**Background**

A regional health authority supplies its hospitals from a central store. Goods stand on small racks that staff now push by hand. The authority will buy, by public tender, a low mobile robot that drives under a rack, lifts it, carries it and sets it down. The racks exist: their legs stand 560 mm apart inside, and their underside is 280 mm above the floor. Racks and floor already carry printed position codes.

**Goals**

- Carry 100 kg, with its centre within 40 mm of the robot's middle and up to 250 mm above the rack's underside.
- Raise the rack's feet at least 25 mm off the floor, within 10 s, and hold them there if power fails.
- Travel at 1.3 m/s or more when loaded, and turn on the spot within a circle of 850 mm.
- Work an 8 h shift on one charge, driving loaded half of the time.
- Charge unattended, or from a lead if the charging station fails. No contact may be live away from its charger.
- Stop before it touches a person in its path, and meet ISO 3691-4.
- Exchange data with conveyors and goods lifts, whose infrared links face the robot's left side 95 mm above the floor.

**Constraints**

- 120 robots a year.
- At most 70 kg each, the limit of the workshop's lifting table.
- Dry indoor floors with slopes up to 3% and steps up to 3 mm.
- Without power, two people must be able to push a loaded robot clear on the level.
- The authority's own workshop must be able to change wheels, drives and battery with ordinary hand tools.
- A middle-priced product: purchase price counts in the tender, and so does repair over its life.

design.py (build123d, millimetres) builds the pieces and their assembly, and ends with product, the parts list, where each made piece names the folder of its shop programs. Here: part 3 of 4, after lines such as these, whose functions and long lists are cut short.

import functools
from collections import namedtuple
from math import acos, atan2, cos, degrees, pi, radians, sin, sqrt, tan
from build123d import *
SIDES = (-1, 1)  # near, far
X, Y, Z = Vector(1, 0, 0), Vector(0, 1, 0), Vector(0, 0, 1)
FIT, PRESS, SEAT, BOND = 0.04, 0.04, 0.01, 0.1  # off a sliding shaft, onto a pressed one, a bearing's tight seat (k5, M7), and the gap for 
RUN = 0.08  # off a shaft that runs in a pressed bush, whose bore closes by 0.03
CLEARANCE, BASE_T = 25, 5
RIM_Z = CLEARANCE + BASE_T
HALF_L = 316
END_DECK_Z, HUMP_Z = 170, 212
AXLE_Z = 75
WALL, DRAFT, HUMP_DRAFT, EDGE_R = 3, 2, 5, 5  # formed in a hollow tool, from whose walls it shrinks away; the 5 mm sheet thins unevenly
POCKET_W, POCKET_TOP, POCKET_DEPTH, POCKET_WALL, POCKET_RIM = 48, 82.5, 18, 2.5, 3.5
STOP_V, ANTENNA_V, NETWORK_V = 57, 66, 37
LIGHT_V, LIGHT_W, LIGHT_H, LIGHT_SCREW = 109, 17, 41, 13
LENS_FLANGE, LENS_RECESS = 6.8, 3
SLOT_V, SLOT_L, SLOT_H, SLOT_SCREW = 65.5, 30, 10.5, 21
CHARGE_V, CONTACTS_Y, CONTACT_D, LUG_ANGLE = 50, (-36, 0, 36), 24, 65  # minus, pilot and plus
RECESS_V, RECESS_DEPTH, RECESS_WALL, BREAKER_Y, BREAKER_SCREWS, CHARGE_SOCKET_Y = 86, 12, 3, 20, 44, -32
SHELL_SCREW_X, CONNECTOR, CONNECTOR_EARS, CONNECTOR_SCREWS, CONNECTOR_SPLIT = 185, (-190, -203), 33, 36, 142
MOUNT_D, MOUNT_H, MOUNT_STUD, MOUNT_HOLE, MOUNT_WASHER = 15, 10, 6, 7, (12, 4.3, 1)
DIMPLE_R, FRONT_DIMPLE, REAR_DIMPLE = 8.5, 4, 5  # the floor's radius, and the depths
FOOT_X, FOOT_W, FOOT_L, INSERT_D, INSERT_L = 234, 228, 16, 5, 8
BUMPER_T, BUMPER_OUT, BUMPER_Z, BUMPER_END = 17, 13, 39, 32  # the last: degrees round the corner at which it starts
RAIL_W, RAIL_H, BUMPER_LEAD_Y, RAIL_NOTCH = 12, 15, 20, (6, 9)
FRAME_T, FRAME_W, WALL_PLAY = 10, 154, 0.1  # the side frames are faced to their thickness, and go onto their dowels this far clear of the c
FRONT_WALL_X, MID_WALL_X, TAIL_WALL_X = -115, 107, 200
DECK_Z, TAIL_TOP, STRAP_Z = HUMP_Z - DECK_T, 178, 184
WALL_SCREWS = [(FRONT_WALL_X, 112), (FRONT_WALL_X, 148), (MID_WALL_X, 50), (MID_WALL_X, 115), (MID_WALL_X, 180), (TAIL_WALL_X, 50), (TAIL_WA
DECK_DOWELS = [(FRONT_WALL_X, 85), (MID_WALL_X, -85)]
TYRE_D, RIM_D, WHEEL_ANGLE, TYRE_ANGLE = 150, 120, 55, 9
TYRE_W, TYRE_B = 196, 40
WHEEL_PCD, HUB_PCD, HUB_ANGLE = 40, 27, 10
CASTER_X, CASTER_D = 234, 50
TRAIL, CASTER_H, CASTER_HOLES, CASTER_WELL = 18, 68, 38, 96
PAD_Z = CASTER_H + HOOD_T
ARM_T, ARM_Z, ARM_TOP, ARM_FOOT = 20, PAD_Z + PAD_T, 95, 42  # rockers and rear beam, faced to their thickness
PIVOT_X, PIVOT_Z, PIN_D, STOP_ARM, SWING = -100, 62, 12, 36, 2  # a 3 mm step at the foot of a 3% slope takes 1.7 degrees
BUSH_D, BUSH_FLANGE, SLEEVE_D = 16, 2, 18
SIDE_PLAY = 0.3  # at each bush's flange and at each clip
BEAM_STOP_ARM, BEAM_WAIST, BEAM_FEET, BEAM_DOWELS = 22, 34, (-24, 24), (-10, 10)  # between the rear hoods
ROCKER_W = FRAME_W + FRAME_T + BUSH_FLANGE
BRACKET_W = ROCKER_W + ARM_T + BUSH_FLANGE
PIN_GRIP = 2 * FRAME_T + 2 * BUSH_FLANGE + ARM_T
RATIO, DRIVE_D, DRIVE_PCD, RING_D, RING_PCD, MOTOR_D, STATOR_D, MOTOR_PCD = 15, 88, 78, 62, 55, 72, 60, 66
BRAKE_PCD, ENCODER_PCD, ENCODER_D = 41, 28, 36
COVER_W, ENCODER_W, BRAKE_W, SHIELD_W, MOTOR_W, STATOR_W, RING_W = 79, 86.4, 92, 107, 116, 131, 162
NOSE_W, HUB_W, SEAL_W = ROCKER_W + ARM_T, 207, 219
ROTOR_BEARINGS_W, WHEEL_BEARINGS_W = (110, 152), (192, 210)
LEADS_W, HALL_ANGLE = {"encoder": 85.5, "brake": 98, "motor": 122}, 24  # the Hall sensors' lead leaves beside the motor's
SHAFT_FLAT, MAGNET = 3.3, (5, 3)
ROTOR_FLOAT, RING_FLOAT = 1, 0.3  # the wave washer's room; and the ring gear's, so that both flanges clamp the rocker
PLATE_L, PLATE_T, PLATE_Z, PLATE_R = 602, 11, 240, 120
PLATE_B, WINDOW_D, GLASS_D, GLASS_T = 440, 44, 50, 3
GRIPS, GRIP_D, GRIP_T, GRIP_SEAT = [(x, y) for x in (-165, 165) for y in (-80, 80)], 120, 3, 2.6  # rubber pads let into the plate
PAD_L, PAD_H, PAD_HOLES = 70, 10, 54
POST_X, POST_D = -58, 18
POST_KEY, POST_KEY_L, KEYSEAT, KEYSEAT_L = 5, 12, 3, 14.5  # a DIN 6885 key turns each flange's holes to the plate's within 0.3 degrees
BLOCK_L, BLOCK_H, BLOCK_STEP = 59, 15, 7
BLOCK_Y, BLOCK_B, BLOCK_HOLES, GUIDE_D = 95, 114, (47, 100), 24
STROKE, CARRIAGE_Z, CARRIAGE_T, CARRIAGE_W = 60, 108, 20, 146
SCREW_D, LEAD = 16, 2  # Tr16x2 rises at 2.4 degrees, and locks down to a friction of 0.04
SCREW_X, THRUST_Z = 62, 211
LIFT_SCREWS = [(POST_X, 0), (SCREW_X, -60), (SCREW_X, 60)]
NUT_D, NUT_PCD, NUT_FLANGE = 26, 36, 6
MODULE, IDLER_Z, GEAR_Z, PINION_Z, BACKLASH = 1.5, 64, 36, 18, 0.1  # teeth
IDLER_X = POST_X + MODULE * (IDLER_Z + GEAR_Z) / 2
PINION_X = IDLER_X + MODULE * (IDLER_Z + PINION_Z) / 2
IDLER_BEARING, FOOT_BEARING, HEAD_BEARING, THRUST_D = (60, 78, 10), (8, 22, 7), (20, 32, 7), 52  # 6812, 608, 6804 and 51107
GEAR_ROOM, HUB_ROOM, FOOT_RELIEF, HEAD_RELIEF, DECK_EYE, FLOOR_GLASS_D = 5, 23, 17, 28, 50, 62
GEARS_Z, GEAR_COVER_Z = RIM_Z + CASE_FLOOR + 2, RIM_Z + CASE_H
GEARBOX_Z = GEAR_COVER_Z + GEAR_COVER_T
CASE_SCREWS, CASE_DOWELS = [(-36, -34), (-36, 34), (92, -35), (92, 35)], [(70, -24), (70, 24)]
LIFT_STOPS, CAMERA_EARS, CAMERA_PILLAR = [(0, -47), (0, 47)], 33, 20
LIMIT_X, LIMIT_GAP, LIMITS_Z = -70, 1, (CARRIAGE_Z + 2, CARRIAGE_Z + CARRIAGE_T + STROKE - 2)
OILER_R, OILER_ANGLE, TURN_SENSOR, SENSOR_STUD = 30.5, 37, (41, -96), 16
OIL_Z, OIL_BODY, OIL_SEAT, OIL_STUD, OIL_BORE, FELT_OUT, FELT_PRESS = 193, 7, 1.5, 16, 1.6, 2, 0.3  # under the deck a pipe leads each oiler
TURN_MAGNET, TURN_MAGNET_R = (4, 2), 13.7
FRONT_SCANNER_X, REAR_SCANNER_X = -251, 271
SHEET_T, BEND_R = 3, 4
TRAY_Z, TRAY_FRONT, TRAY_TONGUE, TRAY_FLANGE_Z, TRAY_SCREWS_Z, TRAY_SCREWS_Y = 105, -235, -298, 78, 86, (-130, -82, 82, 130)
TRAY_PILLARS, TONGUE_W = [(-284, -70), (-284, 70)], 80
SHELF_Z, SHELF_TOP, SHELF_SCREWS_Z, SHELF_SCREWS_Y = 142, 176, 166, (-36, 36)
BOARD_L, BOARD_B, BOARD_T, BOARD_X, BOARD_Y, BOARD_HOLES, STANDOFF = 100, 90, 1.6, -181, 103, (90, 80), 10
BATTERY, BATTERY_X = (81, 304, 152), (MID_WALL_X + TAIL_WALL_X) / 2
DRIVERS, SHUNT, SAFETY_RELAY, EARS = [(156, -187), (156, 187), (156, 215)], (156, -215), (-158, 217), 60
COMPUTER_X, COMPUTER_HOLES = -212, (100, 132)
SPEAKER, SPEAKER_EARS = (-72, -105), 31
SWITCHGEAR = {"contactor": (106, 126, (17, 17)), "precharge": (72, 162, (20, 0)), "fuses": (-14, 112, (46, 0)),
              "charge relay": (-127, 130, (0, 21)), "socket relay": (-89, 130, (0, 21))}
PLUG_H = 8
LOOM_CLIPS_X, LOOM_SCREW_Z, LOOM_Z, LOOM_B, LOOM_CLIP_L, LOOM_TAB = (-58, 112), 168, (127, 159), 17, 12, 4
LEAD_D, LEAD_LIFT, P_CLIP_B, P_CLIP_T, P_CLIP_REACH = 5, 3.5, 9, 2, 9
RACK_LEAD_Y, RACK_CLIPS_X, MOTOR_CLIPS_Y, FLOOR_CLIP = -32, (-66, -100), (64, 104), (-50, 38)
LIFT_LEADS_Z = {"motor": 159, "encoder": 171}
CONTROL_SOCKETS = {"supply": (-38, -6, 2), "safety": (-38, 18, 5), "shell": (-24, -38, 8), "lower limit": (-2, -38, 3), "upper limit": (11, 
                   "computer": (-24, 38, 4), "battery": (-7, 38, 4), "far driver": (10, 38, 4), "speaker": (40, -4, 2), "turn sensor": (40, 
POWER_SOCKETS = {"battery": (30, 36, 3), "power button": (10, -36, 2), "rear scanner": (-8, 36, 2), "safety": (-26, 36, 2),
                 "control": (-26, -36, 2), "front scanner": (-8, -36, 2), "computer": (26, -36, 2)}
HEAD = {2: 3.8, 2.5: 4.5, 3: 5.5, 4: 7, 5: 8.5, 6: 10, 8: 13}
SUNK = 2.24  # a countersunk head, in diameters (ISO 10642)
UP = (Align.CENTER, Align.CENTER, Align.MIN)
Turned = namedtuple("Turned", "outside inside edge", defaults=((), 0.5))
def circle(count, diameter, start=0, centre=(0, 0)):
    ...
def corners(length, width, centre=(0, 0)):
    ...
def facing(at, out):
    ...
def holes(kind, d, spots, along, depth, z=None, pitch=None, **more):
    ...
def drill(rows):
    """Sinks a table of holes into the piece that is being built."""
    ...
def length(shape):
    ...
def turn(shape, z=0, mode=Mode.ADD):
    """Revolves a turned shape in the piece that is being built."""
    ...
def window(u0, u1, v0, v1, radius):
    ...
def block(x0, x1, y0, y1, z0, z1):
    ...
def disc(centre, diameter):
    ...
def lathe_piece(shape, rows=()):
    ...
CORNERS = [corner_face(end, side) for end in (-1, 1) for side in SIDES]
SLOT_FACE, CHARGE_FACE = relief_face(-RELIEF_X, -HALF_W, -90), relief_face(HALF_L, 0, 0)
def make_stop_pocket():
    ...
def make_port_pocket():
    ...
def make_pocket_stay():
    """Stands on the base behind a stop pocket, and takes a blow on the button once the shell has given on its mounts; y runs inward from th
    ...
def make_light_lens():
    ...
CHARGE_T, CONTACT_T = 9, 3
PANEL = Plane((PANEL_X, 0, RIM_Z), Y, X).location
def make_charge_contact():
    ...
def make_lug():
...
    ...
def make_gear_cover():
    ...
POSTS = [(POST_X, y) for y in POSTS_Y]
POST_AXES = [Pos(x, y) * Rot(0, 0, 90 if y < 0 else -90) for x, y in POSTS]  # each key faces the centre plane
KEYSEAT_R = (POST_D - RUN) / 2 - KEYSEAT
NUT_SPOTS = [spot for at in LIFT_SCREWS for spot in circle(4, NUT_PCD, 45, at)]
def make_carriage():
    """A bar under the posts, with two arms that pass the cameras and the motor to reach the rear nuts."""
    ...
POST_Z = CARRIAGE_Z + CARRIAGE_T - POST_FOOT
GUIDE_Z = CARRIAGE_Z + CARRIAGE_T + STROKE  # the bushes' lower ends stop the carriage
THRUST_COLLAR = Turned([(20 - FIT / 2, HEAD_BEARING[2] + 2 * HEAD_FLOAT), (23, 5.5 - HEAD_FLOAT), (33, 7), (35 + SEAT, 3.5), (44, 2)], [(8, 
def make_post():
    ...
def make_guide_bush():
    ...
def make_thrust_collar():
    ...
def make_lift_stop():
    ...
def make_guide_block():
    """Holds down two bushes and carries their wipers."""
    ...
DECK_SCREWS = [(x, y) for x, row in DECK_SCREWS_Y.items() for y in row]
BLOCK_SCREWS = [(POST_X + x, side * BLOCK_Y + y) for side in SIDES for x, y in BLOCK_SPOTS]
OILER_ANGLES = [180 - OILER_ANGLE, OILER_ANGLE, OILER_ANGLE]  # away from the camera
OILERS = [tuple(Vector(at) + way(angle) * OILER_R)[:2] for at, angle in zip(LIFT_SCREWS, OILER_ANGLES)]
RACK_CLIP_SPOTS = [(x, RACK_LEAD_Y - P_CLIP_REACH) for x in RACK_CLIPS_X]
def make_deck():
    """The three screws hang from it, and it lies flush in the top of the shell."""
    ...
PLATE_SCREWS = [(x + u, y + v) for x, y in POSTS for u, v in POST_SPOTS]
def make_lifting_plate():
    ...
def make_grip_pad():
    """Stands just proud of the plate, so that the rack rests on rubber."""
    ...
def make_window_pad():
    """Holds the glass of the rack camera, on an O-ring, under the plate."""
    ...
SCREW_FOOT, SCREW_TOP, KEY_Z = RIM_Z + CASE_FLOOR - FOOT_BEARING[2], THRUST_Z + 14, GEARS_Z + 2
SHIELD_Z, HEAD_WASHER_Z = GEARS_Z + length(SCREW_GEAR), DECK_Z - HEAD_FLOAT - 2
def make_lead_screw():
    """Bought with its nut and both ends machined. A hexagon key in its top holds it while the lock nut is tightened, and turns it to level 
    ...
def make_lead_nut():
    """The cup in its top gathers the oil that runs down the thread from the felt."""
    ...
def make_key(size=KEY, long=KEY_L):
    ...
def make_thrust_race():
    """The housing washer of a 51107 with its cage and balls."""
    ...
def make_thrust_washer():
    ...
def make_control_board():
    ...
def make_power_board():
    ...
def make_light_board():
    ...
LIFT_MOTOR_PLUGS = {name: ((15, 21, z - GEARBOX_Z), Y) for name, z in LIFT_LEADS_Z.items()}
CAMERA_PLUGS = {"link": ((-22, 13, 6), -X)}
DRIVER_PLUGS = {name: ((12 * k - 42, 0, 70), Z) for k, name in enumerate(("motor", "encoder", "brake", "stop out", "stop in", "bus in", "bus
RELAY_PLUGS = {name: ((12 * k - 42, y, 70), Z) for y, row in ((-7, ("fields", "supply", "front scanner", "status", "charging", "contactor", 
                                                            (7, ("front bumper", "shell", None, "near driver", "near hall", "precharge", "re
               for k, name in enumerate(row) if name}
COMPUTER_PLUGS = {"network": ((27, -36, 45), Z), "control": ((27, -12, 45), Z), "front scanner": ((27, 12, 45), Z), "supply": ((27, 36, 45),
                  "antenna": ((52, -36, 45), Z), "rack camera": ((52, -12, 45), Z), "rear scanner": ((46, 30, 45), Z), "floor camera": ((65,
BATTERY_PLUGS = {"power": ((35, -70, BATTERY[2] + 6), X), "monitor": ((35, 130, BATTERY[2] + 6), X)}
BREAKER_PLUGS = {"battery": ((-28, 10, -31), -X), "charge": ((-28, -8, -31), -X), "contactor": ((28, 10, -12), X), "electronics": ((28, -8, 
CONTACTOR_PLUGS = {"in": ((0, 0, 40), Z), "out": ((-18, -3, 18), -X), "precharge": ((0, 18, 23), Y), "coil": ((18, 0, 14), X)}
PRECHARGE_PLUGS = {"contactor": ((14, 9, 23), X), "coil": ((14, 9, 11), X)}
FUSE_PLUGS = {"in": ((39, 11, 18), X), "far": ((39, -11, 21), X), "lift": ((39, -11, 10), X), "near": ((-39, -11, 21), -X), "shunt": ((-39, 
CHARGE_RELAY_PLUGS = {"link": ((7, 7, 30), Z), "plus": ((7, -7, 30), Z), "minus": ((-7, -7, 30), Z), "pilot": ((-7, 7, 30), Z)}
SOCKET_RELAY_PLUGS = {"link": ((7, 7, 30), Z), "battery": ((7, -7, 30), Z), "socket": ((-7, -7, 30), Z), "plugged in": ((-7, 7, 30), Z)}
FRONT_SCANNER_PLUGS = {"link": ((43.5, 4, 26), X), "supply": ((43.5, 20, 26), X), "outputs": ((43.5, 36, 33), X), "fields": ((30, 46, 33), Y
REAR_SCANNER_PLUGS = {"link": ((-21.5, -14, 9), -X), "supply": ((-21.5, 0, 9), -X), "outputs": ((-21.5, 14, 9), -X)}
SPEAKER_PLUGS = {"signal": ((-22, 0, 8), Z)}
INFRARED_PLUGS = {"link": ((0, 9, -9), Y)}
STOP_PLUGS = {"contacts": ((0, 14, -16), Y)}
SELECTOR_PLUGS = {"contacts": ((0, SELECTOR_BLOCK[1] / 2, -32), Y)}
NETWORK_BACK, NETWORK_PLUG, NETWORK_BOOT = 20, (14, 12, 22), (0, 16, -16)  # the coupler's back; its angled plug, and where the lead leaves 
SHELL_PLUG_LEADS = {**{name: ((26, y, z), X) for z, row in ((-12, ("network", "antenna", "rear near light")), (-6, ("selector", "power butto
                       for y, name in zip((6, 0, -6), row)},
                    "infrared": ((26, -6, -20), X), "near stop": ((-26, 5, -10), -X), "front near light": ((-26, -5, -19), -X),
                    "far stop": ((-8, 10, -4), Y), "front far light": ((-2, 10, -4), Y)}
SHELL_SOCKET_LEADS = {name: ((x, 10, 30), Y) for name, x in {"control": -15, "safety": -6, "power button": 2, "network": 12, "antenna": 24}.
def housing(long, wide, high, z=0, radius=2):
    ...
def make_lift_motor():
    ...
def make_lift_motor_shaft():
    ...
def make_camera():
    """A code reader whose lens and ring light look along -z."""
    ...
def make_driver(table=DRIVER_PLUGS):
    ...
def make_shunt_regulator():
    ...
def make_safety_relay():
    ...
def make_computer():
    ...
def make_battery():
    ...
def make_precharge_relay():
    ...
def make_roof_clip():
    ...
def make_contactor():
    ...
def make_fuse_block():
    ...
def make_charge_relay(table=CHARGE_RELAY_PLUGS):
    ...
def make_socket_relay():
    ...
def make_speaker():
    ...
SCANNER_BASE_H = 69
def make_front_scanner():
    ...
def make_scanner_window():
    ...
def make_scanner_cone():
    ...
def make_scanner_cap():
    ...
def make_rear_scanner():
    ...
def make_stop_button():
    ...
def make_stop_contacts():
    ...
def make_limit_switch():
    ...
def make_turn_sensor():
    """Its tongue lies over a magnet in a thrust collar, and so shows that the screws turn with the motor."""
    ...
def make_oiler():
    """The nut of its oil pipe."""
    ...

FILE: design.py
OIL_DROP, OIL_REACH, FELT_L = DECK_Z + OIL_SEAT - OIL_Z, OILER_R - SCREW_D / 2 - FELT_OUT, 8


def make_oil_pipe():
    """An elbow with a hollow stud, at z = 0, and a pipe that points along -x at the thread, under the head washer."""
    with BuildPart() as pipe:
        housing(OIL_BODY, OIL_BODY, OIL_DROP + 3, -OIL_DROP - 3, 0.5)
        turn(Turned([(4, OIL_STUD)], edge=0))
        with Locations(facing((0, 0, -OIL_DROP), -X)):
            Cylinder(1.7, OIL_REACH, align=UP)
        drill(holes("plain", OIL_BORE + 0.4, [(0, 0, OIL_STUD)], -Z, OIL_STUD + OIL_DROP + 1.5) + holes("plain", OIL_BORE, [(-OIL_REACH, 0, -OIL_DROP)], X, OIL_REACH))
    return pipe.part


def make_oil_felt():
    """Sits in the pipe's end, and wipes the oil onto the thread."""
    return lathe_piece(Turned([(OIL_BORE, FELT_L), (3, FELT_OUT + FELT_PRESS)], edge=0))


# ================================================================== standard parts
@functools.cache
def ring(outer, inner, high, edge=0.4):
    return lathe_piece(Turned([(outer, high)], [(inner, high)], edge))


def inner_ring(bore, outer, wide):
    return ring(round(bore + 0.32 * (outer - bore), 1), bore, wide, 0.3)


def outer_ring(bore, outer, wide):
    return ring(outer, round(bore + 0.32 * (outer - bore), 1) + 0.4, wide, 0.3)


def hexagon(across, z0, z1, mode=Mode.ADD):
    with BuildSketch(Plane.XY.offset(z0)) as section:
        RegularPolygon(across / 2, 6, major_radius=False)
    extrude(section.sketch, z1 - z0, mode=mode)


@functools.cache
def cap_screw(d, long):
    with BuildPart() as screw:
        turn(Turned([(d, long), (HEAD[d], d)], edge=d / 10), z=-long)
        hexagon(0.8 * d, 0.45 * d, d, Mode.SUBTRACT)
    return screw.part


@functools.cache
def sunk_screw(d, long):
    head = (SUNK - 1) * d / 2
    with BuildPart() as screw:
        turn(Turned([(d, long - head), (d, SUNK * d, head)], edge=d / 10), z=-long)
        hexagon(0.62 * d, -0.44 * d, 0, Mode.SUBTRACT)
    return screw.part


def button_screw(d, long):
    rim, crown, high = 0.95 * d, 0.39 * d, 0.55 * d
    with BuildPart() as screw:
        with BuildSketch(Plane.XZ):
            with BuildLine():
                Polyline((crown, high), (0, high), (0, -long), (d / 2, -long), (d / 2, 0), (rim, 0), (rim, 0.08 * d))
                ThreePointArc((rim, 0.08 * d), (0.7 * d, 0.35 * d), (crown, high))
            make_face()
        revolve(axis=Axis.Z)
        hexagon(0.625 * d, 0.22 * d, high, Mode.SUBTRACT)
    return screw.part


def set_screw(d, long):
    with BuildPart() as screw:
        turn(Turned([(d, long)], edge=0.3), z=-long)
        hexagon(d / 2, -d / 2, 0, Mode.SUBTRACT)
    return screw.part


def nut(d, across, high):
    with BuildPart() as part:
        hexagon(across, 0, high)
        Cylinder(d / 2, high, align=UP, mode=Mode.SUBTRACT)
    return part.part


def lock_nut():
    with BuildPart() as part:
        hexagon(13, 0, 6.8)
        turn(Turned([(12.2, 10.4, 2.4)], edge=0), z=6.8)
        Cylinder(4, 9.2, align=UP, mode=Mode.SUBTRACT)
    return part.part

def pillar_tap(high):
    return min(10, high - 3)


def pillar(high, male=0):
    """A hexagon spacer tapped M4, with a stud of that length or a second tapped hole at its foot."""
    with BuildPart() as part:
        hexagon(7, 0, high)
        drill(holes("plain", 4, [(0, 0, high)], -Z, pillar_tap(high)) + ([] if male else holes("plain", 4, [(0, 0, 0)], Z, 10)))
        if male:
            turn(Turned([(4, male)], edge=0), z=-male)
    return part.part


def rubber_mount():
    """A rubber bobbin between two steel discs, with a stud below and a nut above."""
    with BuildPart() as part:
        turn(Turned([(4, MOUNT_STUD), (MOUNT_D, MOUNT_H)], [(0, MOUNT_STUD + MOUNT_H / 2), (4, MOUNT_H / 2)], 0), z=-MOUNT_STUD)
    return part.part


def p_clip():
    """z = 0 lies on what it is screwed to; its lead runs along x, on the +y side of the screw."""
    with BuildPart() as clip:
        with BuildSketch(Plane.YZ):
            add([disc((P_CLIP_REACH, LEAD_LIFT), 2 * LEAD_LIFT), window(-P_CLIP_B / 2, P_CLIP_REACH, 0, P_CLIP_T, 0)])
            add(disc((P_CLIP_REACH, LEAD_LIFT), LEAD_D), mode=Mode.SUBTRACT)
        extrude(amount=P_CLIP_B / 2, both=True)
        drill(holes("clear", 4, [(0, 0)], Z, P_CLIP_T, z=0))
    return clip.part


def dowel(d, long):
    return lathe_piece(Turned([(d, long)], edge=d / 10))


def heat_insert(d, outer, long):
    with BuildPart() as insert:
        turn(Turned([(outer, long)], [(d, long)], 0), z=-long)
    return insert.part


def spring_pin(d, long):
    with BuildPart() as pin:
        add(ring(d, 0.6 * d, long, 0.3))
        add(block(0, d, -0.3, 0.3, 0, long), mode=Mode.SUBTRACT)
    return pin.part


def e_clip():
    with BuildPart() as clip:
        add(ring(18.5, CLIP_GROOVE, CLIP_T, 0))
        add(block(0, 10, -3.9, 3.9, 0, CLIP_T), mode=Mode.SUBTRACT)
    return clip.part


def o_ring(bore, cord):
    with BuildPart() as part:
        Torus((bore + cord) / 2, cord / 2)
    return part.part


def grommet(bore, wall):
    """It grips its cable, and its barb springs out behind the wall."""
    with BuildPart() as part:
        turn(Turned([(GROMMET_D - 0.5, GROMMET_D + 1, 1.5), (GROMMET_D, wall + 0.4), (11, 2)], [(bore, wall + 3.9)], 0), z=-wall - 1.9)
    return part.part


# ================================================================== where the pieces lie
def upright(side, w, thickness):
    """For a plate that stands lengthwise, with its inner face w from the centre plane."""
    return Plane.XZ.offset(w if side < 0 else -w - thickness).location


def across(x, thickness):
    return Plane.YZ.offset(x - thickness / 2).location


def level(spots, z):
    return [Pos(*spot, z) for spot in spots]


def from_below(spots, z):
    return [facing((*spot, z), -Z) for spot in spots]


def in_drives(w, spots=((0, 0),), angle=0, inward=False):
    """The same places in both wheel drives, the near one first."""
    return [axle * Rot(0, 0, angle) * Pos(*spot, w) * Rot(180 * inward, 0, 0) for axle in AXLES for spot in spots]


def on_corner(k, v, depth):
    return CORNERS[k].location * Pos(0, v, -depth)


AXLES = [Plane((0, 0, AXLE_Z), X * -side, Y * side).location for side in SIDES]
# Each pivot and stop pin: the outer face that its head bears on, and the way out.
PINS = ([(Vector(PIVOT_X - u, side * (BRACKET_W + FRAME_T), PIVOT_Z), Y * side) for side in SIDES for u in (0, STOP_ARM)]
        + [(Vector(BEAM_X + PIN_GRIP / 2, u, PIVOT_Z), X) for u in (0, BEAM_STOP_ARM)])
CASTERS = [Pos(*spot) * Rot(0, 0, 180) for spot in SWIVELS]
SCREW_AXES = [Pos(*spot) * Rot(0, 0, mesh_angle(GEAR_Z, spot)) for spot in LIFT_SCREWS]
PINION_AXIS = Pos(PINION_X, 0) * Rot(0, 0, mesh_angle(PINION_Z, (PINION_X, 0)))
LIFT_MOTOR_AT, FLOOR_CAMERA_AT, RACK_CAMERA_AT = Pos(PINION_X, 0, GEARBOX_Z), Pos(IDLER_X, 0, GEARBOX_Z + CAMERA_PILLAR), Pos(0, 0, DECK_Z) * Rot(180, 0, 0)
DRIVERS_AT, (RELAY_AT, COMPUTER_AT, SPEAKER_AT, BATTERY_AT) = level(DRIVERS, RIM_Z), level([SAFETY_RELAY, (COMPUTER_X, 0), SPEAKER, (BATTERY_X, 0)], RIM_Z)
SWITCHGEAR_AT = {name: Plane((SHELF_BACK, y, z), Y, X).location for name, (y, z, _) in SWITCHGEAR.items()}
CONTROL_AT, POWER_AT = level([(BOARD_X, side * BOARD_Y) for side in SIDES], TRAY_Z + STANDOFF)
FRONT_SCANNER_AT, REAR_SCANNER_AT = Pos(FRONT_SCANNER_X, 0, TRAY_Z + SHEET_T), Pos(REAR_SCANNER_X, 0, SHELF_Z + SHEET_T)
LENS_BACK, POCKET_BACK = WALL + BOND + LENS_FLANGE, POCKET_DEPTH + POCKET_WALL
LENSES, INFRARED_AT = [on_corner(k, LIGHT_V, LENS_BACK) for k in range(4)], SLOT_FACE.location * Pos(0, SLOT_V, -LENS_BACK)
CONTACTS = [PANEL * Pos(u, CHARGE_V) * Rot(0, 0, LUG_ANGLE) for u in CONTACTS_Y]
BREAKER_AT, CHARGE_SOCKET_AT = PANEL * Pos(BREAKER_Y, RECESS_V, -RECESS_DEPTH - RECESS_WALL), PANEL * Pos(CHARGE_SOCKET_Y, RECESS_V, -RECESS_DEPTH)
SHUNT_AT, SHELL_SOCKET_AT, SHELL_PLUG_AT = Pos(*SHUNT, RIM_Z), Pos(*CONNECTOR, TRAY_Z), Pos(*CONNECTOR, END_DECK_Z - WALL)
SHELL_PILLARS = {"Front": END_DECK_Z - FRONT_DIMPLE - WALL - MOUNT_H - TRAY_Z - SHEET_T, "Rear": HUMP_Z - REAR_DIMPLE - WALL - MOUNT_H - STRAP_Z}  # their heights
OIL_PIPES = [Pos(*spot, DECK_Z + OIL_SEAT) * Rot(0, 0, angle) for spot, angle in zip(OILERS, OILER_ANGLES)]
MID_WALL_FRONT, FLOOR_CLIP_Z = MID_WALL_X - FRAME_T / 2, GEARBOX_Z + CAMERA_PILLAR
LEAD_CLIPS = [*[Plane((*spot, DECK_Z), -X, -Z).location for spot in RACK_CLIP_SPOTS], Pos(*FLOOR_CLIP, FLOOR_CLIP_Z),
              *[Plane((MID_WALL_FRONT, y, z), Y if z > LIFT_LEADS_Z["encoder"] else -Y, -X).location for y, z in MOTOR_CLIP_SPOTS]]
NETWORK_PLUG_AT, SELECTOR_BLOCK_AT = on_corner(2, NETWORK_V, POCKET_DEPTH + NETWORK_BACK), on_corner(3, NETWORK_V, POCKET_BACK)
LIMITS = [facing((LIMIT_X, -CARRIAGE_W - LIMIT_GAP, z), -Y) for z in LIMITS_Z]
LOOM_CLIPS = [Plane((x, side * (FRAME_W + FRAME_T), LOOM_SCREW_Z), X * -side, Y * side).location for side in SIDES for x in LOOM_CLIPS_X]
LUG_Z = -CHARGE_T - 1.6 - 5.2 - 0.8  # behind the washer and the nut that hold a contact
ENDS = [Rot(0, 0, 180), Rot(0, 0, 0)]  # front, rear


# ================================================================== cables
def port(place, at, out):
    """A cable's end: its point, and the way in which it leaves."""
    start = (place * Pos(at)).position
    return start, (place * Pos(Vector(at) + out)).position - start


def plug(place, table, name):
    at, out = table[name]
    return port(place, Vector(at) + out * PLUG_H, out)


def ahead(end, distance):
    return end[0] + end[1] * distance


def above(end, z):
    return Vector(end[0].X, end[0].Y, z)


def cable(d, finish, start, bends, end, body="chassis"):
    """A cable from end to end by straight runs and round bends; its first point lies on the body named."""
    points = [start[0], *map(Vector, bends), end[0]]
    runs = [b - a for a, b in zip(points, points[1:])]
    wanted = [0, *[4 * d * tan(radians(u.get_angle(v)) / 2) for u, v in zip(runs, runs[1:])], 0]
    room = [min(1, run.length / max(a + b, 1)) for run, a, b in zip(runs, wanted, wanted[1:])]
    cuts = [0, *[want * min(a, b) for want, a, b in zip(wanted[1:], room, room[1:])], 0]
    through = []
    for k, run in enumerate(runs):
        along = run.normalized()
        first, last = points[k] + along * cuts[k], points[k + 1] - along * cuts[k + 1]
        keep = [first, last] if (last - first).length > 1 else [first] if k == 0 else [last]
        through += [[body if not through and p is first else "chassis", [round(c, 2) for c in p], [round(c, 3) for c in along]] for p in keep]
    return {"d": d, "finish": finish, "through": through}


def hop(d, finish, start, z, end):
    """Up from one socket, across at a height, and down into another."""
    return cable(d, finish, start, [above(start, z), above(end, z)], end)


def lane(side, k):
    """The looms run outside the side frames, over the rockers, in two columns: y and z of one cable."""
    return side * (FRAME_W + FRAME_T + 8 + 6 * (k % 2)), 131 + 6 * (k // 2)


def loom(d, finish, start, side, k, x, bends, end):
    """Up from a socket in the front bay, out to a lane, and aft along it to x."""
    y, z = lane(side, k)
    return cable(d, finish, start, [above(start, z), (start[0].X, y, z), (x, y, z), *[(*p, z)[:3] for p in bends]], end)


RED, BLACK_LEAD, GREY, BLUE, YELLOW, ORANGE = (f"{colour} plastic" for colour in ("red", "black", "grey", "blue", "yellow", "orange"))


def shell_harness():
    """The shell's own leads, laid at the bench. They end in its plug, and come off with it."""
    lead = lambda name: port(SHELL_PLUG_AT, *SHELL_PLUG_LEADS[name])
    lights = [port(place, (0, 0, -BOARD_T), -Z) for place in LENSES]
    stops = [plug(on_corner(k, STOP_V, POCKET_BACK), STOP_PLUGS, "contacts") for k in (0, 1)]
    antenna, button = (port(on_corner(k, ANTENNA_V, POCKET_DEPTH + back), (0, 0, 0), -Z) for k, back in ((2, 18), (3, 20)))
    network, selector = port(NETWORK_PLUG_AT, NETWORK_BOOT, Y), plug(SELECTOR_BLOCK_AT, SELECTOR_PLUGS, "contacts")
    infrared = plug(INFRARED_AT, INFRARED_PLUGS, "link")
    drop = lambda end, distance, z: [(*tuple(ahead(end, distance))[:2], z), ahead(end, distance)]

    def aft(d, finish, name, x, bends, end):
        """Along the near side, up over the wheel well, and through the roof clips to x."""
        _, y, z = lead(name)[0]
        return cable(d, finish, lead(name), [(-72, y, z), (-36, y, z + 40), (x, y, z + 40), *bends], end)

    return [
        cable(4, YELLOW, lead("near stop"), [(-235, -198, 157), above(stops[0], 157)], stops[0]),
        cable(4, YELLOW, lead("far stop"), [(-198, 150, 163), above(stops[1], 163)], stops[1]),
        cable(4, GREY, lead("front near light"), [(-250, -208, 148), (-266, -184, 140), ahead(lights[0], 14)], lights[0]),
        cable(4, GREY, lead("front far light"), [(-192, 186, 163), (-258, 192, 150), ahead(lights[1], 14)], lights[1]),
        cable(3, GREY, lead("infrared"), [above(infrared, 147)], infrared),
        aft(5, BLUE, "network", 170, [(222, -197, 150), (244, -160, 146), ahead(network, 30)], network),
        aft(3, BLACK_LEAD, "antenna", 176, [(226, -203, 150), (252, -180, 150), *drop(antenna, 10, 120)], antenna),
        aft(4, GREY, "rear near light", 182, [(230, -209, 150), (260, -196, 146), ahead(lights[2], 14)], lights[2]),
        aft(3, YELLOW, "selector", 206, [(206, 120, 201), (240, 150, 156), ahead(selector, 30)], selector),
        aft(3, BLACK_LEAD, "power button", 211, [(211, 126, 201), (234, 156, 156), (252, 172, 142), *drop(button, 10, 120)], button),
        aft(4, GREY, "rear far light", 216, [(216, 150, 201), (236, 186, 156), (262, 190, 146), ahead(lights[3], 14)], lights[3]),
    ]


def harness():
    control = lambda name: port(CONTROL_AT, (*CONTROL_SOCKETS[name][:2], BOARD_T), Z)
    power = lambda name: port(POWER_AT, (*POWER_SOCKETS[name][:2], BOARD_T), Z)
    shell = lambda name: port(SHELL_SOCKET_AT, *SHELL_SOCKET_LEADS[name])
    computer, relay, battery, breaker = (functools.partial(plug, *unit) for unit in
                                         ((COMPUTER_AT, COMPUTER_PLUGS), (RELAY_AT, RELAY_PLUGS), (BATTERY_AT, BATTERY_PLUGS), (BREAKER_AT, BREAKER_PLUGS)))
    contactor, precharge, fuses, dock, socket = (functools.partial(plug, place, table) for place, table in
                                                 zip(SWITCHGEAR_AT.values(), (CONTACTOR_PLUGS, PRECHARGE_PLUGS, FUSE_PLUGS, CHARGE_RELAY_PLUGS, SOCKET_RELAY_PLUGS)))
    near, far, lift, shunt = (functools.partial(plug, place, DRIVER_PLUGS) for place in (*DRIVERS_AT, SHUNT_AT))
    front_scanner, rear_scanner = functools.partial(plug, FRONT_SCANNER_AT, FRONT_SCANNER_PLUGS), functools.partial(plug, REAR_SCANNER_AT, REAR_SCANNER_PLUGS)
    bumpers = [port(end, (HALF_L - BUMPER_T + BUMPER_OUT, BUMPER_LEAD_Y, BUMPER_Z), -X) for end in ENDS]
    minus, pilot, plus = (port(place, (0, 18, LUG_Z - 1.6), Y) for place in CONTACTS)
    charge_socket = port(CHARGE_SOCKET_AT, (-9, 0, -17), -X)
    limits = [port(place, (0, 0, 25), Z) for place in LIMITS]
    floor_camera, rack_camera = plug(FLOOR_CAMERA_AT, CAMERA_PLUGS, "link"), plug(RACK_CAMERA_AT, CAMERA_PLUGS, "link")
    speaker, turns = plug(SPEAKER_AT, SPEAKER_PLUGS, "signal"), port(Pos(*TURN_SENSOR, HUMP_Z), (0, 0, -SENSOR_STUD), -Z)
    near_hall, far_hall = (port(axle * Rot(0, 0, HALL_ANGLE), (0, 26, LEADS_W["motor"]), Y) for axle in AXLES)
    under_deck, along_wall, over_cover = DECK_Z - LEAD_LIFT, MID_WALL_FRONT - LEAD_LIFT, (FLOOR_CLIP[1] + P_CLIP_REACH, FLOOR_CLIP_Z + LEAD_LIFT)

    def feed(d, name, w, end):
        """From the fuse block along the tail wall to w, ahead of all that hangs in the shell, and over into a driver."""
        (x, _, z), side = fuses(name)[0], fuses(name)[1].Y
        return cable(d, RED, fuses(name), [(x, side * w, z), (236, end[0].Y, z), (236, end[0].Y, 139), above(end, 139)], end)

    cables = [  # 48 V
        cable(8, RED, battery("power"), [ahead(battery("power"), 17), (246, -70, 144), ahead(breaker("battery"), 34)], breaker("battery")),
        cable(7, RED, breaker("contactor"), [ahead(contactor("in"), 28.5)], contactor("in")),
        cable(7, RED, contactor("out"), [], fuses("in")),
        cable(3, RED, precharge("contactor"), [above(contactor("precharge"), 171)], contactor("precharge")),
        feed(6, "near", 160, near("power")), feed(6, "far", 160, far("power")), feed(5, "lift", 190, lift("power")), feed(5, "shunt", 190, shunt("power")),
        loom(5, RED, power("battery"), 1, 4, 220, [(222, 138, 150), (262, 112, 150), (268, 76, 144), (268, 84, 108)], breaker("electronics")),
        cable(6, RED, breaker("charge"), [ahead(breaker("charge"), 26), ahead(socket("battery"), 19.5)], socket("battery")),
        cable(6, RED, charge_socket, [ahead(charge_socket, 20), ahead(socket("socket"), 34)], socket("socket")),
        cable(5, RED, socket("link"), [ahead(socket("link"), 19), ahead(dock("link"), 19)], dock("link")),
        cable(4, BLACK_LEAD, minus, [ahead(minus, 24), (284, -122, 104), ahead(dock("minus"), 26)], dock("minus")),
        cable(3, BLACK_LEAD, pilot, [(286, -30, 94), (294, -84, 106), (294, -110, 130), ahead(dock("pilot"), 30)], dock("pilot")),
        cable(4, RED, plus, [(282, 6, 93), (278, -60, 97), (286, -98, 112), ahead(dock("plus"), 30)], dock("plus")),
    ]
    for side, axle, driver, body in zip(SIDES, AXLES, (near, far), ("near rocker", "far rocker")):  # each drive's loops, through the window of its side frame
        for name, d, finish, r, z, x in (("motor", 6, ORANGE, 26, 165, 84), ("encoder", 4, GREY, 17, 177, 84)):
            start, end = port(axle, (0, r, LEADS_W[name]), Y), driver(name)
            cables.append(cable(d, finish, start, [above(start, z), (x, end[0].Y, z), above(end, z)], end, body))
        start, end = port(axle, (0, 24, LEADS_W["brake"]), Y), driver("brake")
        cables.append(cable(4, YELLOW, start, [above(start, 177), (56, side * 176, 177), (80, end[0].Y, 184), above(end, 184)], end, body))
    for (name, z), finish in zip(LIFT_LEADS_Z.items(), (ORANGE, GREY)):  # clipped to the mid wall, clear of the carriage's arm
        start = plug(LIFT_MOTOR_AT, LIFT_MOTOR_PLUGS, name)
        bends = [ahead(start, 4), (along_wall, 48, z), (along_wall, 118, z), (88, 144, z), (88, DRIVERS[2][1] - 16, z), above(lift(name), z)]
        cables.append(cable(LEAD_D, finish, start, bends, lift(name)))
    return cables + shell_harness() + [
        # 24 V
        cable(4, RED, power("control"), [above(power("control"), 148), (-188, 50, 148), (-188, -36, 148), above(control("supply"), 148)], control("supply")),
        hop(4, RED, power("computer"), 131, computer("supply")),
        cable(3, RED, front_scanner("supply"), [ahead(front_scanner("supply"), 12), above(power("front scanner"), 134)], power("front scanner")),
        loom(3, RED, power("rear scanner"), 1, 6, 214, [(218, 150, 162), (243, 104, 162), (243, 48, 162), (222, 24, 162), (222, 0, 154)], rear_scanner("supply")),
        hop(3, RED, power("safety"), 132, relay("supply")),
        cable(3, BLACK_LEAD, shell("power button"), [ahead(shell("power button"), 20), (-180, -140, 144), (-180, 20, 144), above(power("power button"), 144)], power("power button")),
        # the stop circuit
        cable(5, YELLOW, shell("safety"), [ahead(shell("safety"), 16), (-196, -140, 157), (-194, 120, 157), above(relay("shell"), 150)], relay("shell")),
        cable(3, YELLOW, bumpers[0], [ahead(bumpers[0], 30), (-282, -BUMPER_LEAD_Y, 92), (-272, 100, 92), (-244, 110, 140), above(relay("front bumper"), 140)], relay("front bumper")),
        loom(3, YELLOW, relay("rear bumper"), 1, 5, 228, [(231, 130, 141), (286, 118, 141), (292, 76, 92), (282, 46, 84), (276, BUMPER_LEAD_Y, 84), (280, 8, 60), ahead(bumpers[1], 22)], bumpers[1]),
        cable(4, YELLOW, front_scanner("outputs"), [ahead(front_scanner("outputs"), 16), above(relay("front scanner"), 141)], relay("front scanner")),
        loom(3, YELLOW, relay("rear scanner"), 1, 7, 220, [(224, 150, 155), (240, 100, 154), (240, 50, 154), ahead(rear_scanner("outputs"), 12)], rear_scanner("outputs")),
        loom(4, YELLOW, relay("contactor"), 1, 0, 219, [ahead(contactor("coil"), 14)], contactor("coil")),
        loom(3, YELLOW, relay("precharge"), 1, 9, 204, [(216, 172, 171)], precharge("coil")),
        cable(6, YELLOW, relay("far driver"), [above(relay("far driver"), 131), (-86, *lane(1, 1)), (134, *lane(1, 1)), above(far("stop in"), 131)], far("stop in")),
        cable(4, YELLOW, far("stop out"), [above(far("stop out"), 126), above(lift("stop in"), 126)], lift("stop in")),
        cable(6, YELLOW, relay("near driver"), [above(relay("near driver"), 160), (-166, -186, 160), (-132, -186, 151), (-104, *lane(-1, 7)), (134, *lane(-1, 7)), above(near("stop in"), 149)],
              near("stop in")),
        cable(4, YELLOW, near_hall, [ahead(near_hall, 20), (-12, -130, 165), (-12, lane(-1, 9)[0], 165), (-42, *lane(-1, 9)), (-120, *lane(-1, 9)), (-152, -172, 161), (-152, 150, 161),
                                     above(relay("near hall"), 161)], relay("near hall"), "near rocker"),
        cable(4, YELLOW, far_hall, [ahead(far_hall, 30), (0, 142, 160), (0, 187, 165), (-94, 187, 150), above(relay("far hall"), 150)], relay("far hall"), "far rocker"),
        cable(4, YELLOW, front_scanner("fields"), [ahead(front_scanner("fields"), 56), above(relay("fields"), 141)], relay("fields")),
        cable(3, YELLOW, relay("charging"), [above(relay("charging"), 143), (-156, 170, 143), (-154, *lane(-1, 4)), (222, *lane(-1, 4)), (226, -140, 158), (255, -96, 160),
                                             ahead(socket("plugged in"), 12)], socket("plugged in")),
        cable(3, YELLOW, control("safety"), [above(control("safety"), 152), (-178, -85, 152), above(relay("status"), 152)], relay("status")),
        # CAN, with the drivers' 24 V, and RS485
        loom(4, BLUE, control("near driver"), -1, 0, 152, [above(near("bus in"), 131)], near("bus in")),
        cable(4, BLUE, control("far driver"), [above(control("far driver"), 137), (-171, 36, 137), (-164, 60, 137), (-164, *lane(1, 3)), (152, *lane(1, 3)), above(far("bus in"), 137)], far("bus in")),
        cable(4, BLUE, far("bus out"), [above(far("bus out"), 126), above(lift("bus in"), 126)], lift("bus in")),
        loom(3, BLUE, control("battery"), 1, 8, 180, [(194, 178, 184), (214, 162, 190), (214, 130, 188)], battery("monitor")),
        # Ethernet and antenna
        hop(4, BLUE, control("computer"), 140, computer("control")),
        cable(4, BLUE, front_scanner("link"), [above(computer("front scanner"), 134)], computer("front scanner")),
        loom(4, BLUE, computer("rear scanner"), -1, 8, 216, [(216, -14, 154)], rear_scanner("link")),
        cable(5, BLUE, shell("network"), [(-178, -80, 135), above(computer("network"), 135)], computer("network")),
        cable(3, BLACK_LEAD, shell("antenna"), [(-166, -90, 135), above(computer("antenna"), 132)], computer("antenna")),
        cable(LEAD_D, BLUE, rack_camera, [ahead(rack_camera, 8), (-52, RACK_LEAD_Y, under_deck), (-116, RACK_LEAD_Y, under_deck), above(computer("rack camera"), under_deck)], computer("rack camera")),
        cable(LEAD_D, BLUE, floor_camera, [ahead(floor_camera, 15.5), (-28.5, *over_cover), (-70, *over_cover), ahead(computer("floor camera"), 34)], computer("floor camera")),
        # switches, lights and the rest
        loom(3, GREY, control("lower limit"), -1, 1, -120, [(-95, -184, 118), ahead(limits[0], 13)], limits[0]),
        loom(3, GREY, control("upper limit"), -1, 5, -112, [(-86, -186, 148), (LIMIT_X, -186, 166), ahead(limits[1], 13)], limits[1]),
        loom(3, GREY, control("turn sensor"), -1, 6, TURN_SENSOR[0], [TURN_SENSOR], turns),
        cable(6, GREY, shell("control"), [above(control("shell"), 135)], control("shell")),
        hop(3, BLACK_LEAD, speaker, 134, control("speaker")),
    ]


if __name__ == "__main__":
    side_frame, pivot_bracket, pivot_pin, pivot_bush, rocker = make_side_frame(), make_pivot_bracket(), make_pivot_pin(), make_pivot_bush(), make_rocker()
    front_pad, rear_pad, caster_plate, caster_fork, caster_wheel = make_front_caster_pad(), make_rear_caster_pad(), make_caster_plate(), make_caster_fork(), make_caster_wheel()
    wheel, tyre, hub, bearing_housing, hood, stay = make_wheel(), make_tyre(), make_wheel_hub(), make_bearing_housing(), make_caster_hood(), make_pocket_stay()
    motor_housing, end_shield, motor_cover, rotor_shaft, stator, rotor = make_motor_housing(), make_end_shield(), make_motor_cover(), make_rotor_shaft(), make_stator(), make_rotor()
    reducer_ring, carrier, sun, brake, brake_disc, encoder = make_reducer_ring(), make_reducer_carrier(), make_reducer_sun(), make_brake(), make_brake_disc(), make_encoder_board()
    screw_gear, lead_screw, lead_nut, key, collar, race, washer = make_screw_gear(), make_lead_screw(), make_lead_nut(), make_key(), make_thrust_collar(), make_thrust_race(), make_thrust_washer()
    post, guide_bush, guide_block, lift_stop, oiler, limit_switch = make_post(), make_guide_bush(), make_guide_block(), make_lift_stop(), make_oiler(), make_limit_switch()
    rail, bumper, well, foot, stop_pocket, port_pocket = make_bumper_rail(), make_bumper(), make_wheel_well(), make_shell_foot(), make_stop_pocket(), make_port_pocket()
    light_lens, light_board, stop_button, stop_contacts, contact, camera, driver = make_light_lens(), make_light_board(), make_stop_button(), make_stop_contacts(), make_charge_contact(), make_camera(), make_driver()
    loom_clip, wave_washer, lug, motor_grommet, lead_grommet = make_loom_clip(), make_wave_washer(), make_lug(), grommet(6, 6), make_lead_grommet()
    clip, screw_nut, limit_nut, contact_nut, camera_pillar, tray_pillar = e_clip(), lock_nut(), nut(8, 13, 4), nut(6, 10, 5.2), pillar(CAMERA_PILLAR, 5), pillar(TRAY_Z - RIM_Z)
    foot_insert, lug_nut = heat_insert(4, INSERT_D, INSERT_L), nut(6, 10, 3)
    ring_pin, case_dowel, deck_dowel, base_dowel, magnet = spring_pin(3, 12), spring_pin(5, 35), dowel(4, 20), spring_pin(4, 12), dowel(*MAGNET)
    gear_shield, grip_pad, roof_clip = make_gear_shield(), make_grip_pad(), make_roof_clip()
    front_pillar, rear_pillar = (pillar(high, 8) for high in SHELL_PILLARS.values())
    beam_bracket, post_key, oil_pipe, oil_felt, hall_grommet = make_beam_bracket(), make_key(POST_KEY, POST_KEY_L), make_oil_pipe(), make_oil_felt(), grommet(4, 6)
    shell_mount, shell_screw, lead_clip = rubber_mount(), button_screw(4, 8), p_clip()

    assembly = Compound(children=[
        # frame
        Pos(0, 0, CLEARANCE) * make_base_plate(),  # Base plate-1
        *[upright(side, FRAME_W, FRAME_T) * side_frame for side in SIDES],  # Side frame
        across(FRONT_WALL_X, FRAME_T) * make_front_wall(),  # Front wall-1
        across(MID_WALL_X, FRAME_T) * make_mid_wall(),  # Mid wall-1
        across(TAIL_WALL_X, FRAME_T) * make_tail_wall(),  # Tail wall-1
        *[place * sunk_screw(5, 16) for place in from_below(BASE_SCREWS, CLEARANCE)],  # Base screw
        *[place * base_dowel for place in level(BASE_DOWELS, CLEARANCE)],  # Base dowel
        *[facing((x, side * (FRAME_W + FRAME_T), z), Y * side) * cap_screw(5, 20) for side in SIDES for x, z in WALL_SCREWS],  # Frame screw
        # rockers, rear beam and casters
        *[upright(side, ROCKER_W, ARM_T) * rocker for side in SIDES],  # Rocker
        across(BEAM_X, ARM_T) * make_rear_beam(),  # Rear beam-1
        *[Plane((PIVOT_X, side * (BRACKET_W + FRAME_T / 2) - FRAME_T / 2, RIM_Z), -X, Y).location * pivot_bracket for side in SIDES],  # Pivot bracket
        *[Pos(0, 0, RIM_Z) * across(x, FRAME_T) * beam_bracket for x in BEAM_BRACKETS],  # Beam bracket

        *[facing(at - out * (length(PIVOT_PIN) - 3), out) * pivot_pin for at, out in PINS],  # Pivot pin
        *[Plane(at - out * (PIN_GRIP + SIDE_PLAY + CLIP_T + 0.05), -Z, out).location * clip for at, out in PINS],  # Pin clip
        *[facing(at - out * (PIN_GRIP / 2 + k * (ARM_T / 2 + BUSH_FLANGE - SIDE_PLAY)), out * k) * pivot_bush for at, out in PINS[::2] for k in (-1, 1)],  # Pivot bush
        *[facing(at - out * (PIN_GRIP - FRAME_T - 0.1), out) * ring(SLEEVE_D, PIN_D, PIN_GRIP - 2 * FRAME_T - 0.2) for at, out in PINS[1::2]],  # Stop sleeve
        *[Pos(*spot, PAD_Z) * Rot(0, 0, 90 - 90 * side) * front_pad for spot, side in zip(SWIVELS, SIDES)],  # Front caster pad
        *[place * rear_pad for place in level(SWIVELS[2:], PAD_Z)],  # Rear caster pad
        *[place * cap_screw(6, 25) for place in level([(x, side * (ROCKER_W + ARM_T / 2)) for side in SIDES for x in ROCKER_PAD_SPOTS] + [(BEAM_X, y) for y in BEAM_PAD_SPOTS], ARM_TOP)],  # Pad screw
        *[Pos(*spot, CASTER_H) * Rot(180, 0, 0) * hood for spot in SWIVELS],  # Caster hood
        *[place * caster_plate for place in CASTERS],  # Caster plate
        *[place * caster_fork for place in CASTERS],  # Caster fork
        *[place * Pos(TRAIL, 0, CASTER_D / 2) * Rot(90, 0, 0) * caster_wheel for place in CASTERS],  # Caster wheel
        *[place * cap_screw(5, 10) for spot in SWIVELS for place in from_below(corners(CASTER_HOLES, CASTER_HOLES, spot), CASTER_H - 3)],  # Caster screw
        # wheel drives
        *[place * wheel for place in in_drives(WHEEL_W, angle=WHEEL_ANGLE)],  # Wheel
        *[place * tyre for place in in_drives(TYRE_W + TYRE_B / 2, angle=TYRE_ANGLE)],  # Tyre
        *[place * cap_screw(5, 10) for place in in_drives(WHEEL_W + length(WHEEL) - 5.2, circle(4, WHEEL_PCD), WHEEL_ANGLE)],  # Wheel screw
        *[place * hub for place in in_drives(HUB_W, angle=WHEEL_ANGLE)],  # Wheel hub
        *[place * cap_screw(3, 30) for place in in_drives(HUB_W + length(HUB) - 3.2, circle(6, HUB_PCD, HUB_ANGLE), WHEEL_ANGLE)],  # Hub screw
        *[place * ring(62, 50 - FIT, 7) for place in in_drives(SEAL_W)],  # Hub seal
        *[place * bearing_housing for place in in_drives(NOSE_W)],  # Bearing housing
        *[axle * Pos(0, 0, w) * outer_ring(35, 47, 7) for axle in AXLES for w in WHEEL_BEARINGS_W],  # Wheel bearing outer
        *[axle * Pos(0, 0, w) * inner_ring(35, 47, 7) for axle in AXLES for w in WHEEL_BEARINGS_W],  # Wheel bearing inner
        *[place * cap_screw(4, 35) for place in in_drives(NOSE_W + 8, circle(6, DRIVE_PCD))],  # Drive screw
        *[place * reducer_ring for place in in_drives(RING_W)],  # Reducer ring
        *[place * carrier for place in in_drives(RING_W, angle=WHEEL_ANGLE)],  # Reducer carrier
        *[place * sun for place in in_drives(RING_W)],  # Reducer sun
        *[place * ring_pin for place in in_drives(RING_W - 6, RING_PINS)],  # Ring dowel
        *[place * motor_housing for place in in_drives(MOTOR_W)],  # Motor housing
        *[place * stator for place in in_drives(STATOR_W)],  # Wheel motor stator
        *[place * rotor for place in in_drives(STATOR_W - 1)],  # Wheel motor rotor
        *[place * rotor_shaft for place in in_drives(BRAKE_W)],  # Rotor shaft
        *[axle * Pos(0, 0, w) * outer_ring(10, 22, 6) for axle in AXLES for w in ROTOR_BEARINGS_W],  # Rotor bearing outer
        *[axle * Pos(0, 0, w) * inner_ring(10, 22, 6) for axle in AXLES for w in ROTOR_BEARINGS_W],  # Rotor bearing inner
        *[place * wave_washer for place in in_drives(ROTOR_BEARINGS_W[0] - ROTOR_FLOAT)],  # Wave washer
        *[place * end_shield for place in in_drives(SHIELD_W)],  # End shield
        *[place * brake for place in in_drives(BRAKE_W)],  # Brake
        *[place * brake_disc for place in in_drives(BRAKE_W)],  # Brake disc
        *[place * cap_screw(2.5, 20) for place in in_drives(BRAKE_W, circle(3, BRAKE_PCD, 30), inward=True)],  # Brake screw
        *[place * magnet for place in in_drives(BRAKE_W + 1 - MAGNET[1])],  # Encoder magnet
        *[place * encoder for place in in_drives(ENCODER_W)],  # Encoder board
        *[place * ring(4, 2.2, 4, 0) for place in in_drives(BRAKE_W - 4, circle(2, ENCODER_PCD))],  # Encoder spacer
        *[place * cap_screw(2, 10) for place in in_drives(ENCODER_W, circle(2, ENCODER_PCD), inward=True)],  # Encoder screw
        *[place * motor_cover for place in in_drives(COVER_W)],  # Motor cover
        *[place * cap_screw(3, 20) for place in in_drives(COVER_W + length(MOTOR_COVER) - 3, circle(4, MOTOR_PCD, 45), inward=True)],  # Motor screw
        *[axle * facing((0, MOTOR_D / 2, LEADS_W["motor"]), Y) * motor_grommet for axle in AXLES],  # Motor grommet
        *[axle * Rot(0, 0, HALL_ANGLE) * facing((0, MOTOR_D / 2, LEADS_W["motor"]), Y) * hall_grommet for axle in AXLES],  # Hall grommet
        *[place * lead_grommet for place in in_drives(COVER_W)],  # Lead grommet
        # lift
        Pos(0, 0, RIM_Z) * make_gear_case(),  # Gear case-1
        Pos(IDLER_X, 0, RIM_Z - GLASS_T) * dowel(FLOOR_GLASS_D, GLASS_T),  # Floor glass-1
        Pos(0, 0, GEAR_COVER_Z) * make_gear_cover(),  # Gear cover-1
        *[place * cap_screw(5, 35) for place in level(CASE_SCREWS, GEARBOX_Z)],  # Case screw
        *[place * case_dowel for place in level(CASE_DOWELS, CLEARANCE)],  # Case dowel
        Pos(IDLER_X, 0, GEARS_Z) * make_idler(),  # Idler gear-1
        Pos(IDLER_X, 0, GEARS_Z) * outer_ring(*IDLER_BEARING),  # Idler bearing outer-1
        Pos(IDLER_X, 0, GEARS_Z) * inner_ring(*IDLER_BEARING),  # Idler bearing inner-1
        *[axis * Pos(0, 0, GEARS_Z) * screw_gear for axis in SCREW_AXES],  # Screw gear
        *[place * gear_shield for place in level(LIFT_SCREWS, SHIELD_Z)],  # Gear shield
        *[axis * Pos(KEYWAY - 0.2 - KEY / 2, 0, KEY_Z) * key for axis in SCREW_AXES],  # Gear key
        *[place * outer_ring(*FOOT_BEARING) for place in level(LIFT_SCREWS, SCREW_FOOT)],  # Foot bearing outer
        *[place * inner_ring(*FOOT_BEARING) for place in level(LIFT_SCREWS, SCREW_FOOT)],  # Foot bearing inner
        LIFT_MOTOR_AT * make_lift_motor(),  # Lift motor-1
        PINION_AXIS * Pos(0, 0, GEARBOX_Z) * make_lift_motor_shaft(),  # Lift motor shaft-1
        *[place * sunk_screw(3, 12) for place in from_below(GEARHEAD_SPOTS, GEAR_COVER_Z)],  # Lift motor screw
        PINION_AXIS * Pos(0, 0, GEARS_Z - 0.5 - PINION_HUB) * make_pinion(),  # Pinion-1
        PINION_AXIS * facing((-9 + FIT / 4, 0, GEARS_Z - 0.5 - PINION_HUB / 2), -X) * set_screw(3, 5),  # Pinion screw-1
        *[axis * Pos(0, 0, SCREW_FOOT) * lead_screw for axis in SCREW_AXES],  # Lead screw
        *[place * lead_nut for place in level(LIFT_SCREWS, CARRIAGE_Z - NUT_FLANGE)],  # Lead nut
        *[place * cap_screw(4, 16) for place in from_below(NUT_SPOTS, CARRIAGE_Z - NUT_FLANGE)],  # Flange screw
        Pos(0, 0, CARRIAGE_Z) * make_carriage(),  # Carriage-1
        *[place * lift_stop for place in level(LIFT_STOPS, GEARBOX_Z)],  # Lift stop
        *[place * sunk_screw(4, 12) for place in from_below(LIFT_STOPS, GEAR_COVER_Z)],  # Lift stop screw
        *[axis * Pos(0, 0, POST_Z) * post for axis in POST_AXES],  # Post
        *[axis * Pos(KEYSEAT_R + POST_KEY / 2, 0, POST_Z) * post_key for axis in POST_AXES],  # Post key
        *[place * cap_screw(8, 25) for place in from_below(POSTS, CARRIAGE_Z)],  # Post screw
        Pos(0, 0, DECK_Z) * make_deck(),  # Deck-1
        *[place * sunk_screw(4, 25) for place in level(DECK_SCREWS, HUMP_Z)],  # Deck screw
        *[place * deck_dowel for place in level(DECK_DOWELS, HUMP_Z - 20)],  # Deck dowel
        *[place * guide_bush for place in level(POSTS, GUIDE_Z)],  # Guide bush
        *[Pos(POST_X, side * BLOCK_Y, HUMP_Z) * guide_block for side in SIDES],  # Guide block
        *[Pos(x, y, HUMP_Z + (BLOCK_H - 5.2 if x < POST_X else BLOCK_STEP)) * cap_screw(5, 16) for x, y in BLOCK_SCREWS],  # Block screw
        *[place * ring(26, POST_D - RUN, 4.5) for place in level(POSTS, HUMP_Z + BLOCK_H - 4.5)],  # Wiper
        *[place * outer_ring(*HEAD_BEARING) for place in level(LIFT_SCREWS, DECK_Z)],  # Head bearing outer
        *[place * inner_ring(*HEAD_BEARING) for place in level(LIFT_SCREWS, DECK_Z)],  # Head bearing inner
        *[place * ring(24, 8.4, 2, 0) for place in level(LIFT_SCREWS, HEAD_WASHER_Z)],  # Head washer
        *[place * race for place in level(LIFT_SCREWS, THRUST_Z)],  # Thrust bearing race
        *[place * washer for place in level(LIFT_SCREWS, THRUST_Z)],  # Thrust bearing washer
        *[place * collar for place in level(LIFT_SCREWS, SCREW_TOP - length(THRUST_COLLAR))],  # Thrust collar
        Pos(*LIFT_SCREWS[1], SCREW_TOP) * Pos(TURN_MAGNET_R, 0, -TURN_MAGNET[1]) * dowel(*TURN_MAGNET),  # Turn magnet-1
        *[place * screw_nut for place in level(LIFT_SCREWS, SCREW_TOP - 10)],  # Lock nut
        *[place * oiler for place in level(OILERS, HUMP_Z)],  # Oiler
        *[place * oil_pipe for place in OIL_PIPES],  # Oil pipe
        *[place * facing((FELT_L - OIL_REACH, 0, -OIL_DROP), -X) * oil_felt for place in OIL_PIPES],  # Oil felt
        Pos(*TURN_SENSOR, HUMP_Z) * make_turn_sensor(),  # Turn sensor-1
        Pos(*TURN_SENSOR, DECK_Z - 2.5) * nut(5, 8, 2.5),  # Sensor nut-1
        *[place * limit_switch for place in LIMITS],  # Limit switch
        *[facing((LIMIT_X, -FRAME_W - FRAME_T, z), -Y) * limit_nut for z in LIMITS_Z],  # Limit nut
        Pos(0, 0, PLATE_Z) * make_lifting_plate(),  # Lifting plate-1
        *[place * sunk_screw(5, 10) for place in level(PLATE_SCREWS, PLATE_Z + PLATE_T)],  # Plate screw
        *[place * grip_pad for place in level(GRIPS, PLATE_Z + PLATE_T - GRIP_SEAT + BOND)],  # Grip pad
        Pos(0, 0, PLATE_Z - PAD_H) * make_window_pad(),  # Window pad-1
        Pos(0, 0, PLATE_Z - GLASS_T - 0.8) * o_ring(45, 2),  # Window ring-1
        Pos(0, 0, PLATE_Z - GLASS_T) * dowel(GLASS_D, GLASS_T),  # Window glass-1
        *[place * cap_screw(4, 14) for place in from_below(corners(PAD_HOLES, PAD_HOLES), PLATE_Z - PAD_H + 4.2)],  # Window screw
        # sensors and electrics
        *[place * camera for place in (FLOOR_CAMERA_AT, RACK_CAMERA_AT)],  # Camera
        *[place * camera_pillar for place in level([*CAMERA_SPOTS, FLOOR_CLIP], GEARBOX_Z)],  # Camera pillar
        *[place * Pos(0, side * CAMERA_EARS, 4) * cap_screw(4, 12) for place in (FLOOR_CAMERA_AT, RACK_CAMERA_AT) for side in SIDES],  # Camera screw
        *[place * lead_clip for place in LEAD_CLIPS],  # Lead clip
        *[place * Pos(0, 0, P_CLIP_T) * cap_screw(4, 8) for place in LEAD_CLIPS],  # Clip screw
        *[place * driver for place in DRIVERS_AT],  # Servo driver
        SHUNT_AT * make_shunt_regulator(),  # Shunt regulator-1
        RELAY_AT * make_safety_relay(),  # Safety relay-1
        COMPUTER_AT * make_computer(),  # Computer-1
        SPEAKER_AT * make_speaker(),  # Speaker-1
        *[place * cap_screw(4, 8) for place in level(UNIT_FEET, RIM_Z + 3)],  # Unit screw
        SWITCHGEAR_AT["precharge"] * make_precharge_relay(),  # Precharge relay-1
        SWITCHGEAR_AT["contactor"] * make_contactor(),  # Contactor-1
        SWITCHGEAR_AT["fuses"] * make_fuse_block(),  # Fuse block-1
        SWITCHGEAR_AT["charge relay"] * make_charge_relay(),  # Charge relay-1
        SWITCHGEAR_AT["socket relay"] * make_socket_relay(),  # Socket relay-1
        *[facing((SHELF_BACK + 3, y, z), X) * cap_screw(4, 10) for y, z in SWITCHGEAR_SPOTS + [(y, SHELF_SCREWS_Z) for y in SHELF_SCREWS_Y]],  # Tail screw
        BATTERY_AT * make_battery(),  # Battery-1
        Pos(BATTERY_X, 0, STRAP_Z - 3) * make_battery_pad(),  # Battery pad-1
        Pos(BATTERY_X, 0, STRAP_Z) * make_battery_strap(),  # Battery strap-1
        *[Pos(BATTERY_X, side * FRAME_MID, STRAP_Z + SHEET_T) * cap_screw(5, 14) for side in SIDES],  # Strap screw
        Pos(0, 0, TRAY_Z) * make_front_tray(),  # Front tray-1
        *[place * tray_pillar for place in level(TRAY_PILLARS + SOCKET_PILLARS, RIM_Z)],  # Tray pillar
        *[place * cap_screw(4, 10) for place in [*level(SOCKET_PILLARS, TRAY_Z + SHEET_T), *[facing((TRAY_BACK - SHEET_T, y, TRAY_SCREWS_Z), -X) for y in TRAY_SCREWS_Y]]],  # Tray screw
        *[place * ring(4.2, 3, STANDOFF, 0) for place in level(STANDOFFS, TRAY_Z)],  # Standoff
        CONTROL_AT * make_control_board(),  # Control board-1
        POWER_AT * make_power_board(),  # Power board-1
        *[place * cap_screw(3, 8) for place in level(STANDOFFS, TRAY_Z + STANDOFF + BOARD_T)],  # Board screw
        FRONT_SCANNER_AT * make_front_scanner(),  # Front scanner-1
        FRONT_SCANNER_AT * Pos(0, 0, SCANNER_BASE_H) * make_scanner_window(),  # Scanner window-1
        FRONT_SCANNER_AT * Pos(0, 0, SCANNER_BASE_H + 4.5) * make_scanner_cone(),  # Scanner cone-1
        FRONT_SCANNER_AT * Pos(0, 0, SCANNER_BASE_H + 23) * make_scanner_cap(),  # Scanner cap-1
        *[place * cap_screw(4, 10) for place in from_below(FRONT_SCANNER_SPOTS, TRAY_Z)],  # Front scanner screw
        Pos(0, 0, SHELF_Z) * make_scanner_shelf(),  # Scanner shelf-1
        REAR_SCANNER_AT * make_rear_scanner(),  # Rear scanner-1
        *[place * cap_screw(3, 8) for place in from_below(REAR_SCANNER_SPOTS, SHELF_Z)],  # Rear scanner screw
        *[place * loom_clip for place in LOOM_CLIPS],  # Loom clip
        *[place * Pos(0, 0, LOOM_TAB) * ring(9, 4.3, 0.8, 0) for place in LOOM_CLIPS],  # Loom washer
        *[place * Pos(0, 0, LOOM_TAB + 0.8) * cap_screw(4, 12) for place in LOOM_CLIPS],  # Loom screw
        # bumpers and shell
        *[end * Pos(0, 0, RIM_Z) * rail for end in ENDS],  # Bumper rail
        *[end * Pos(0, 0, BUMPER_Z) * bumper for end in ENDS],  # Bumper
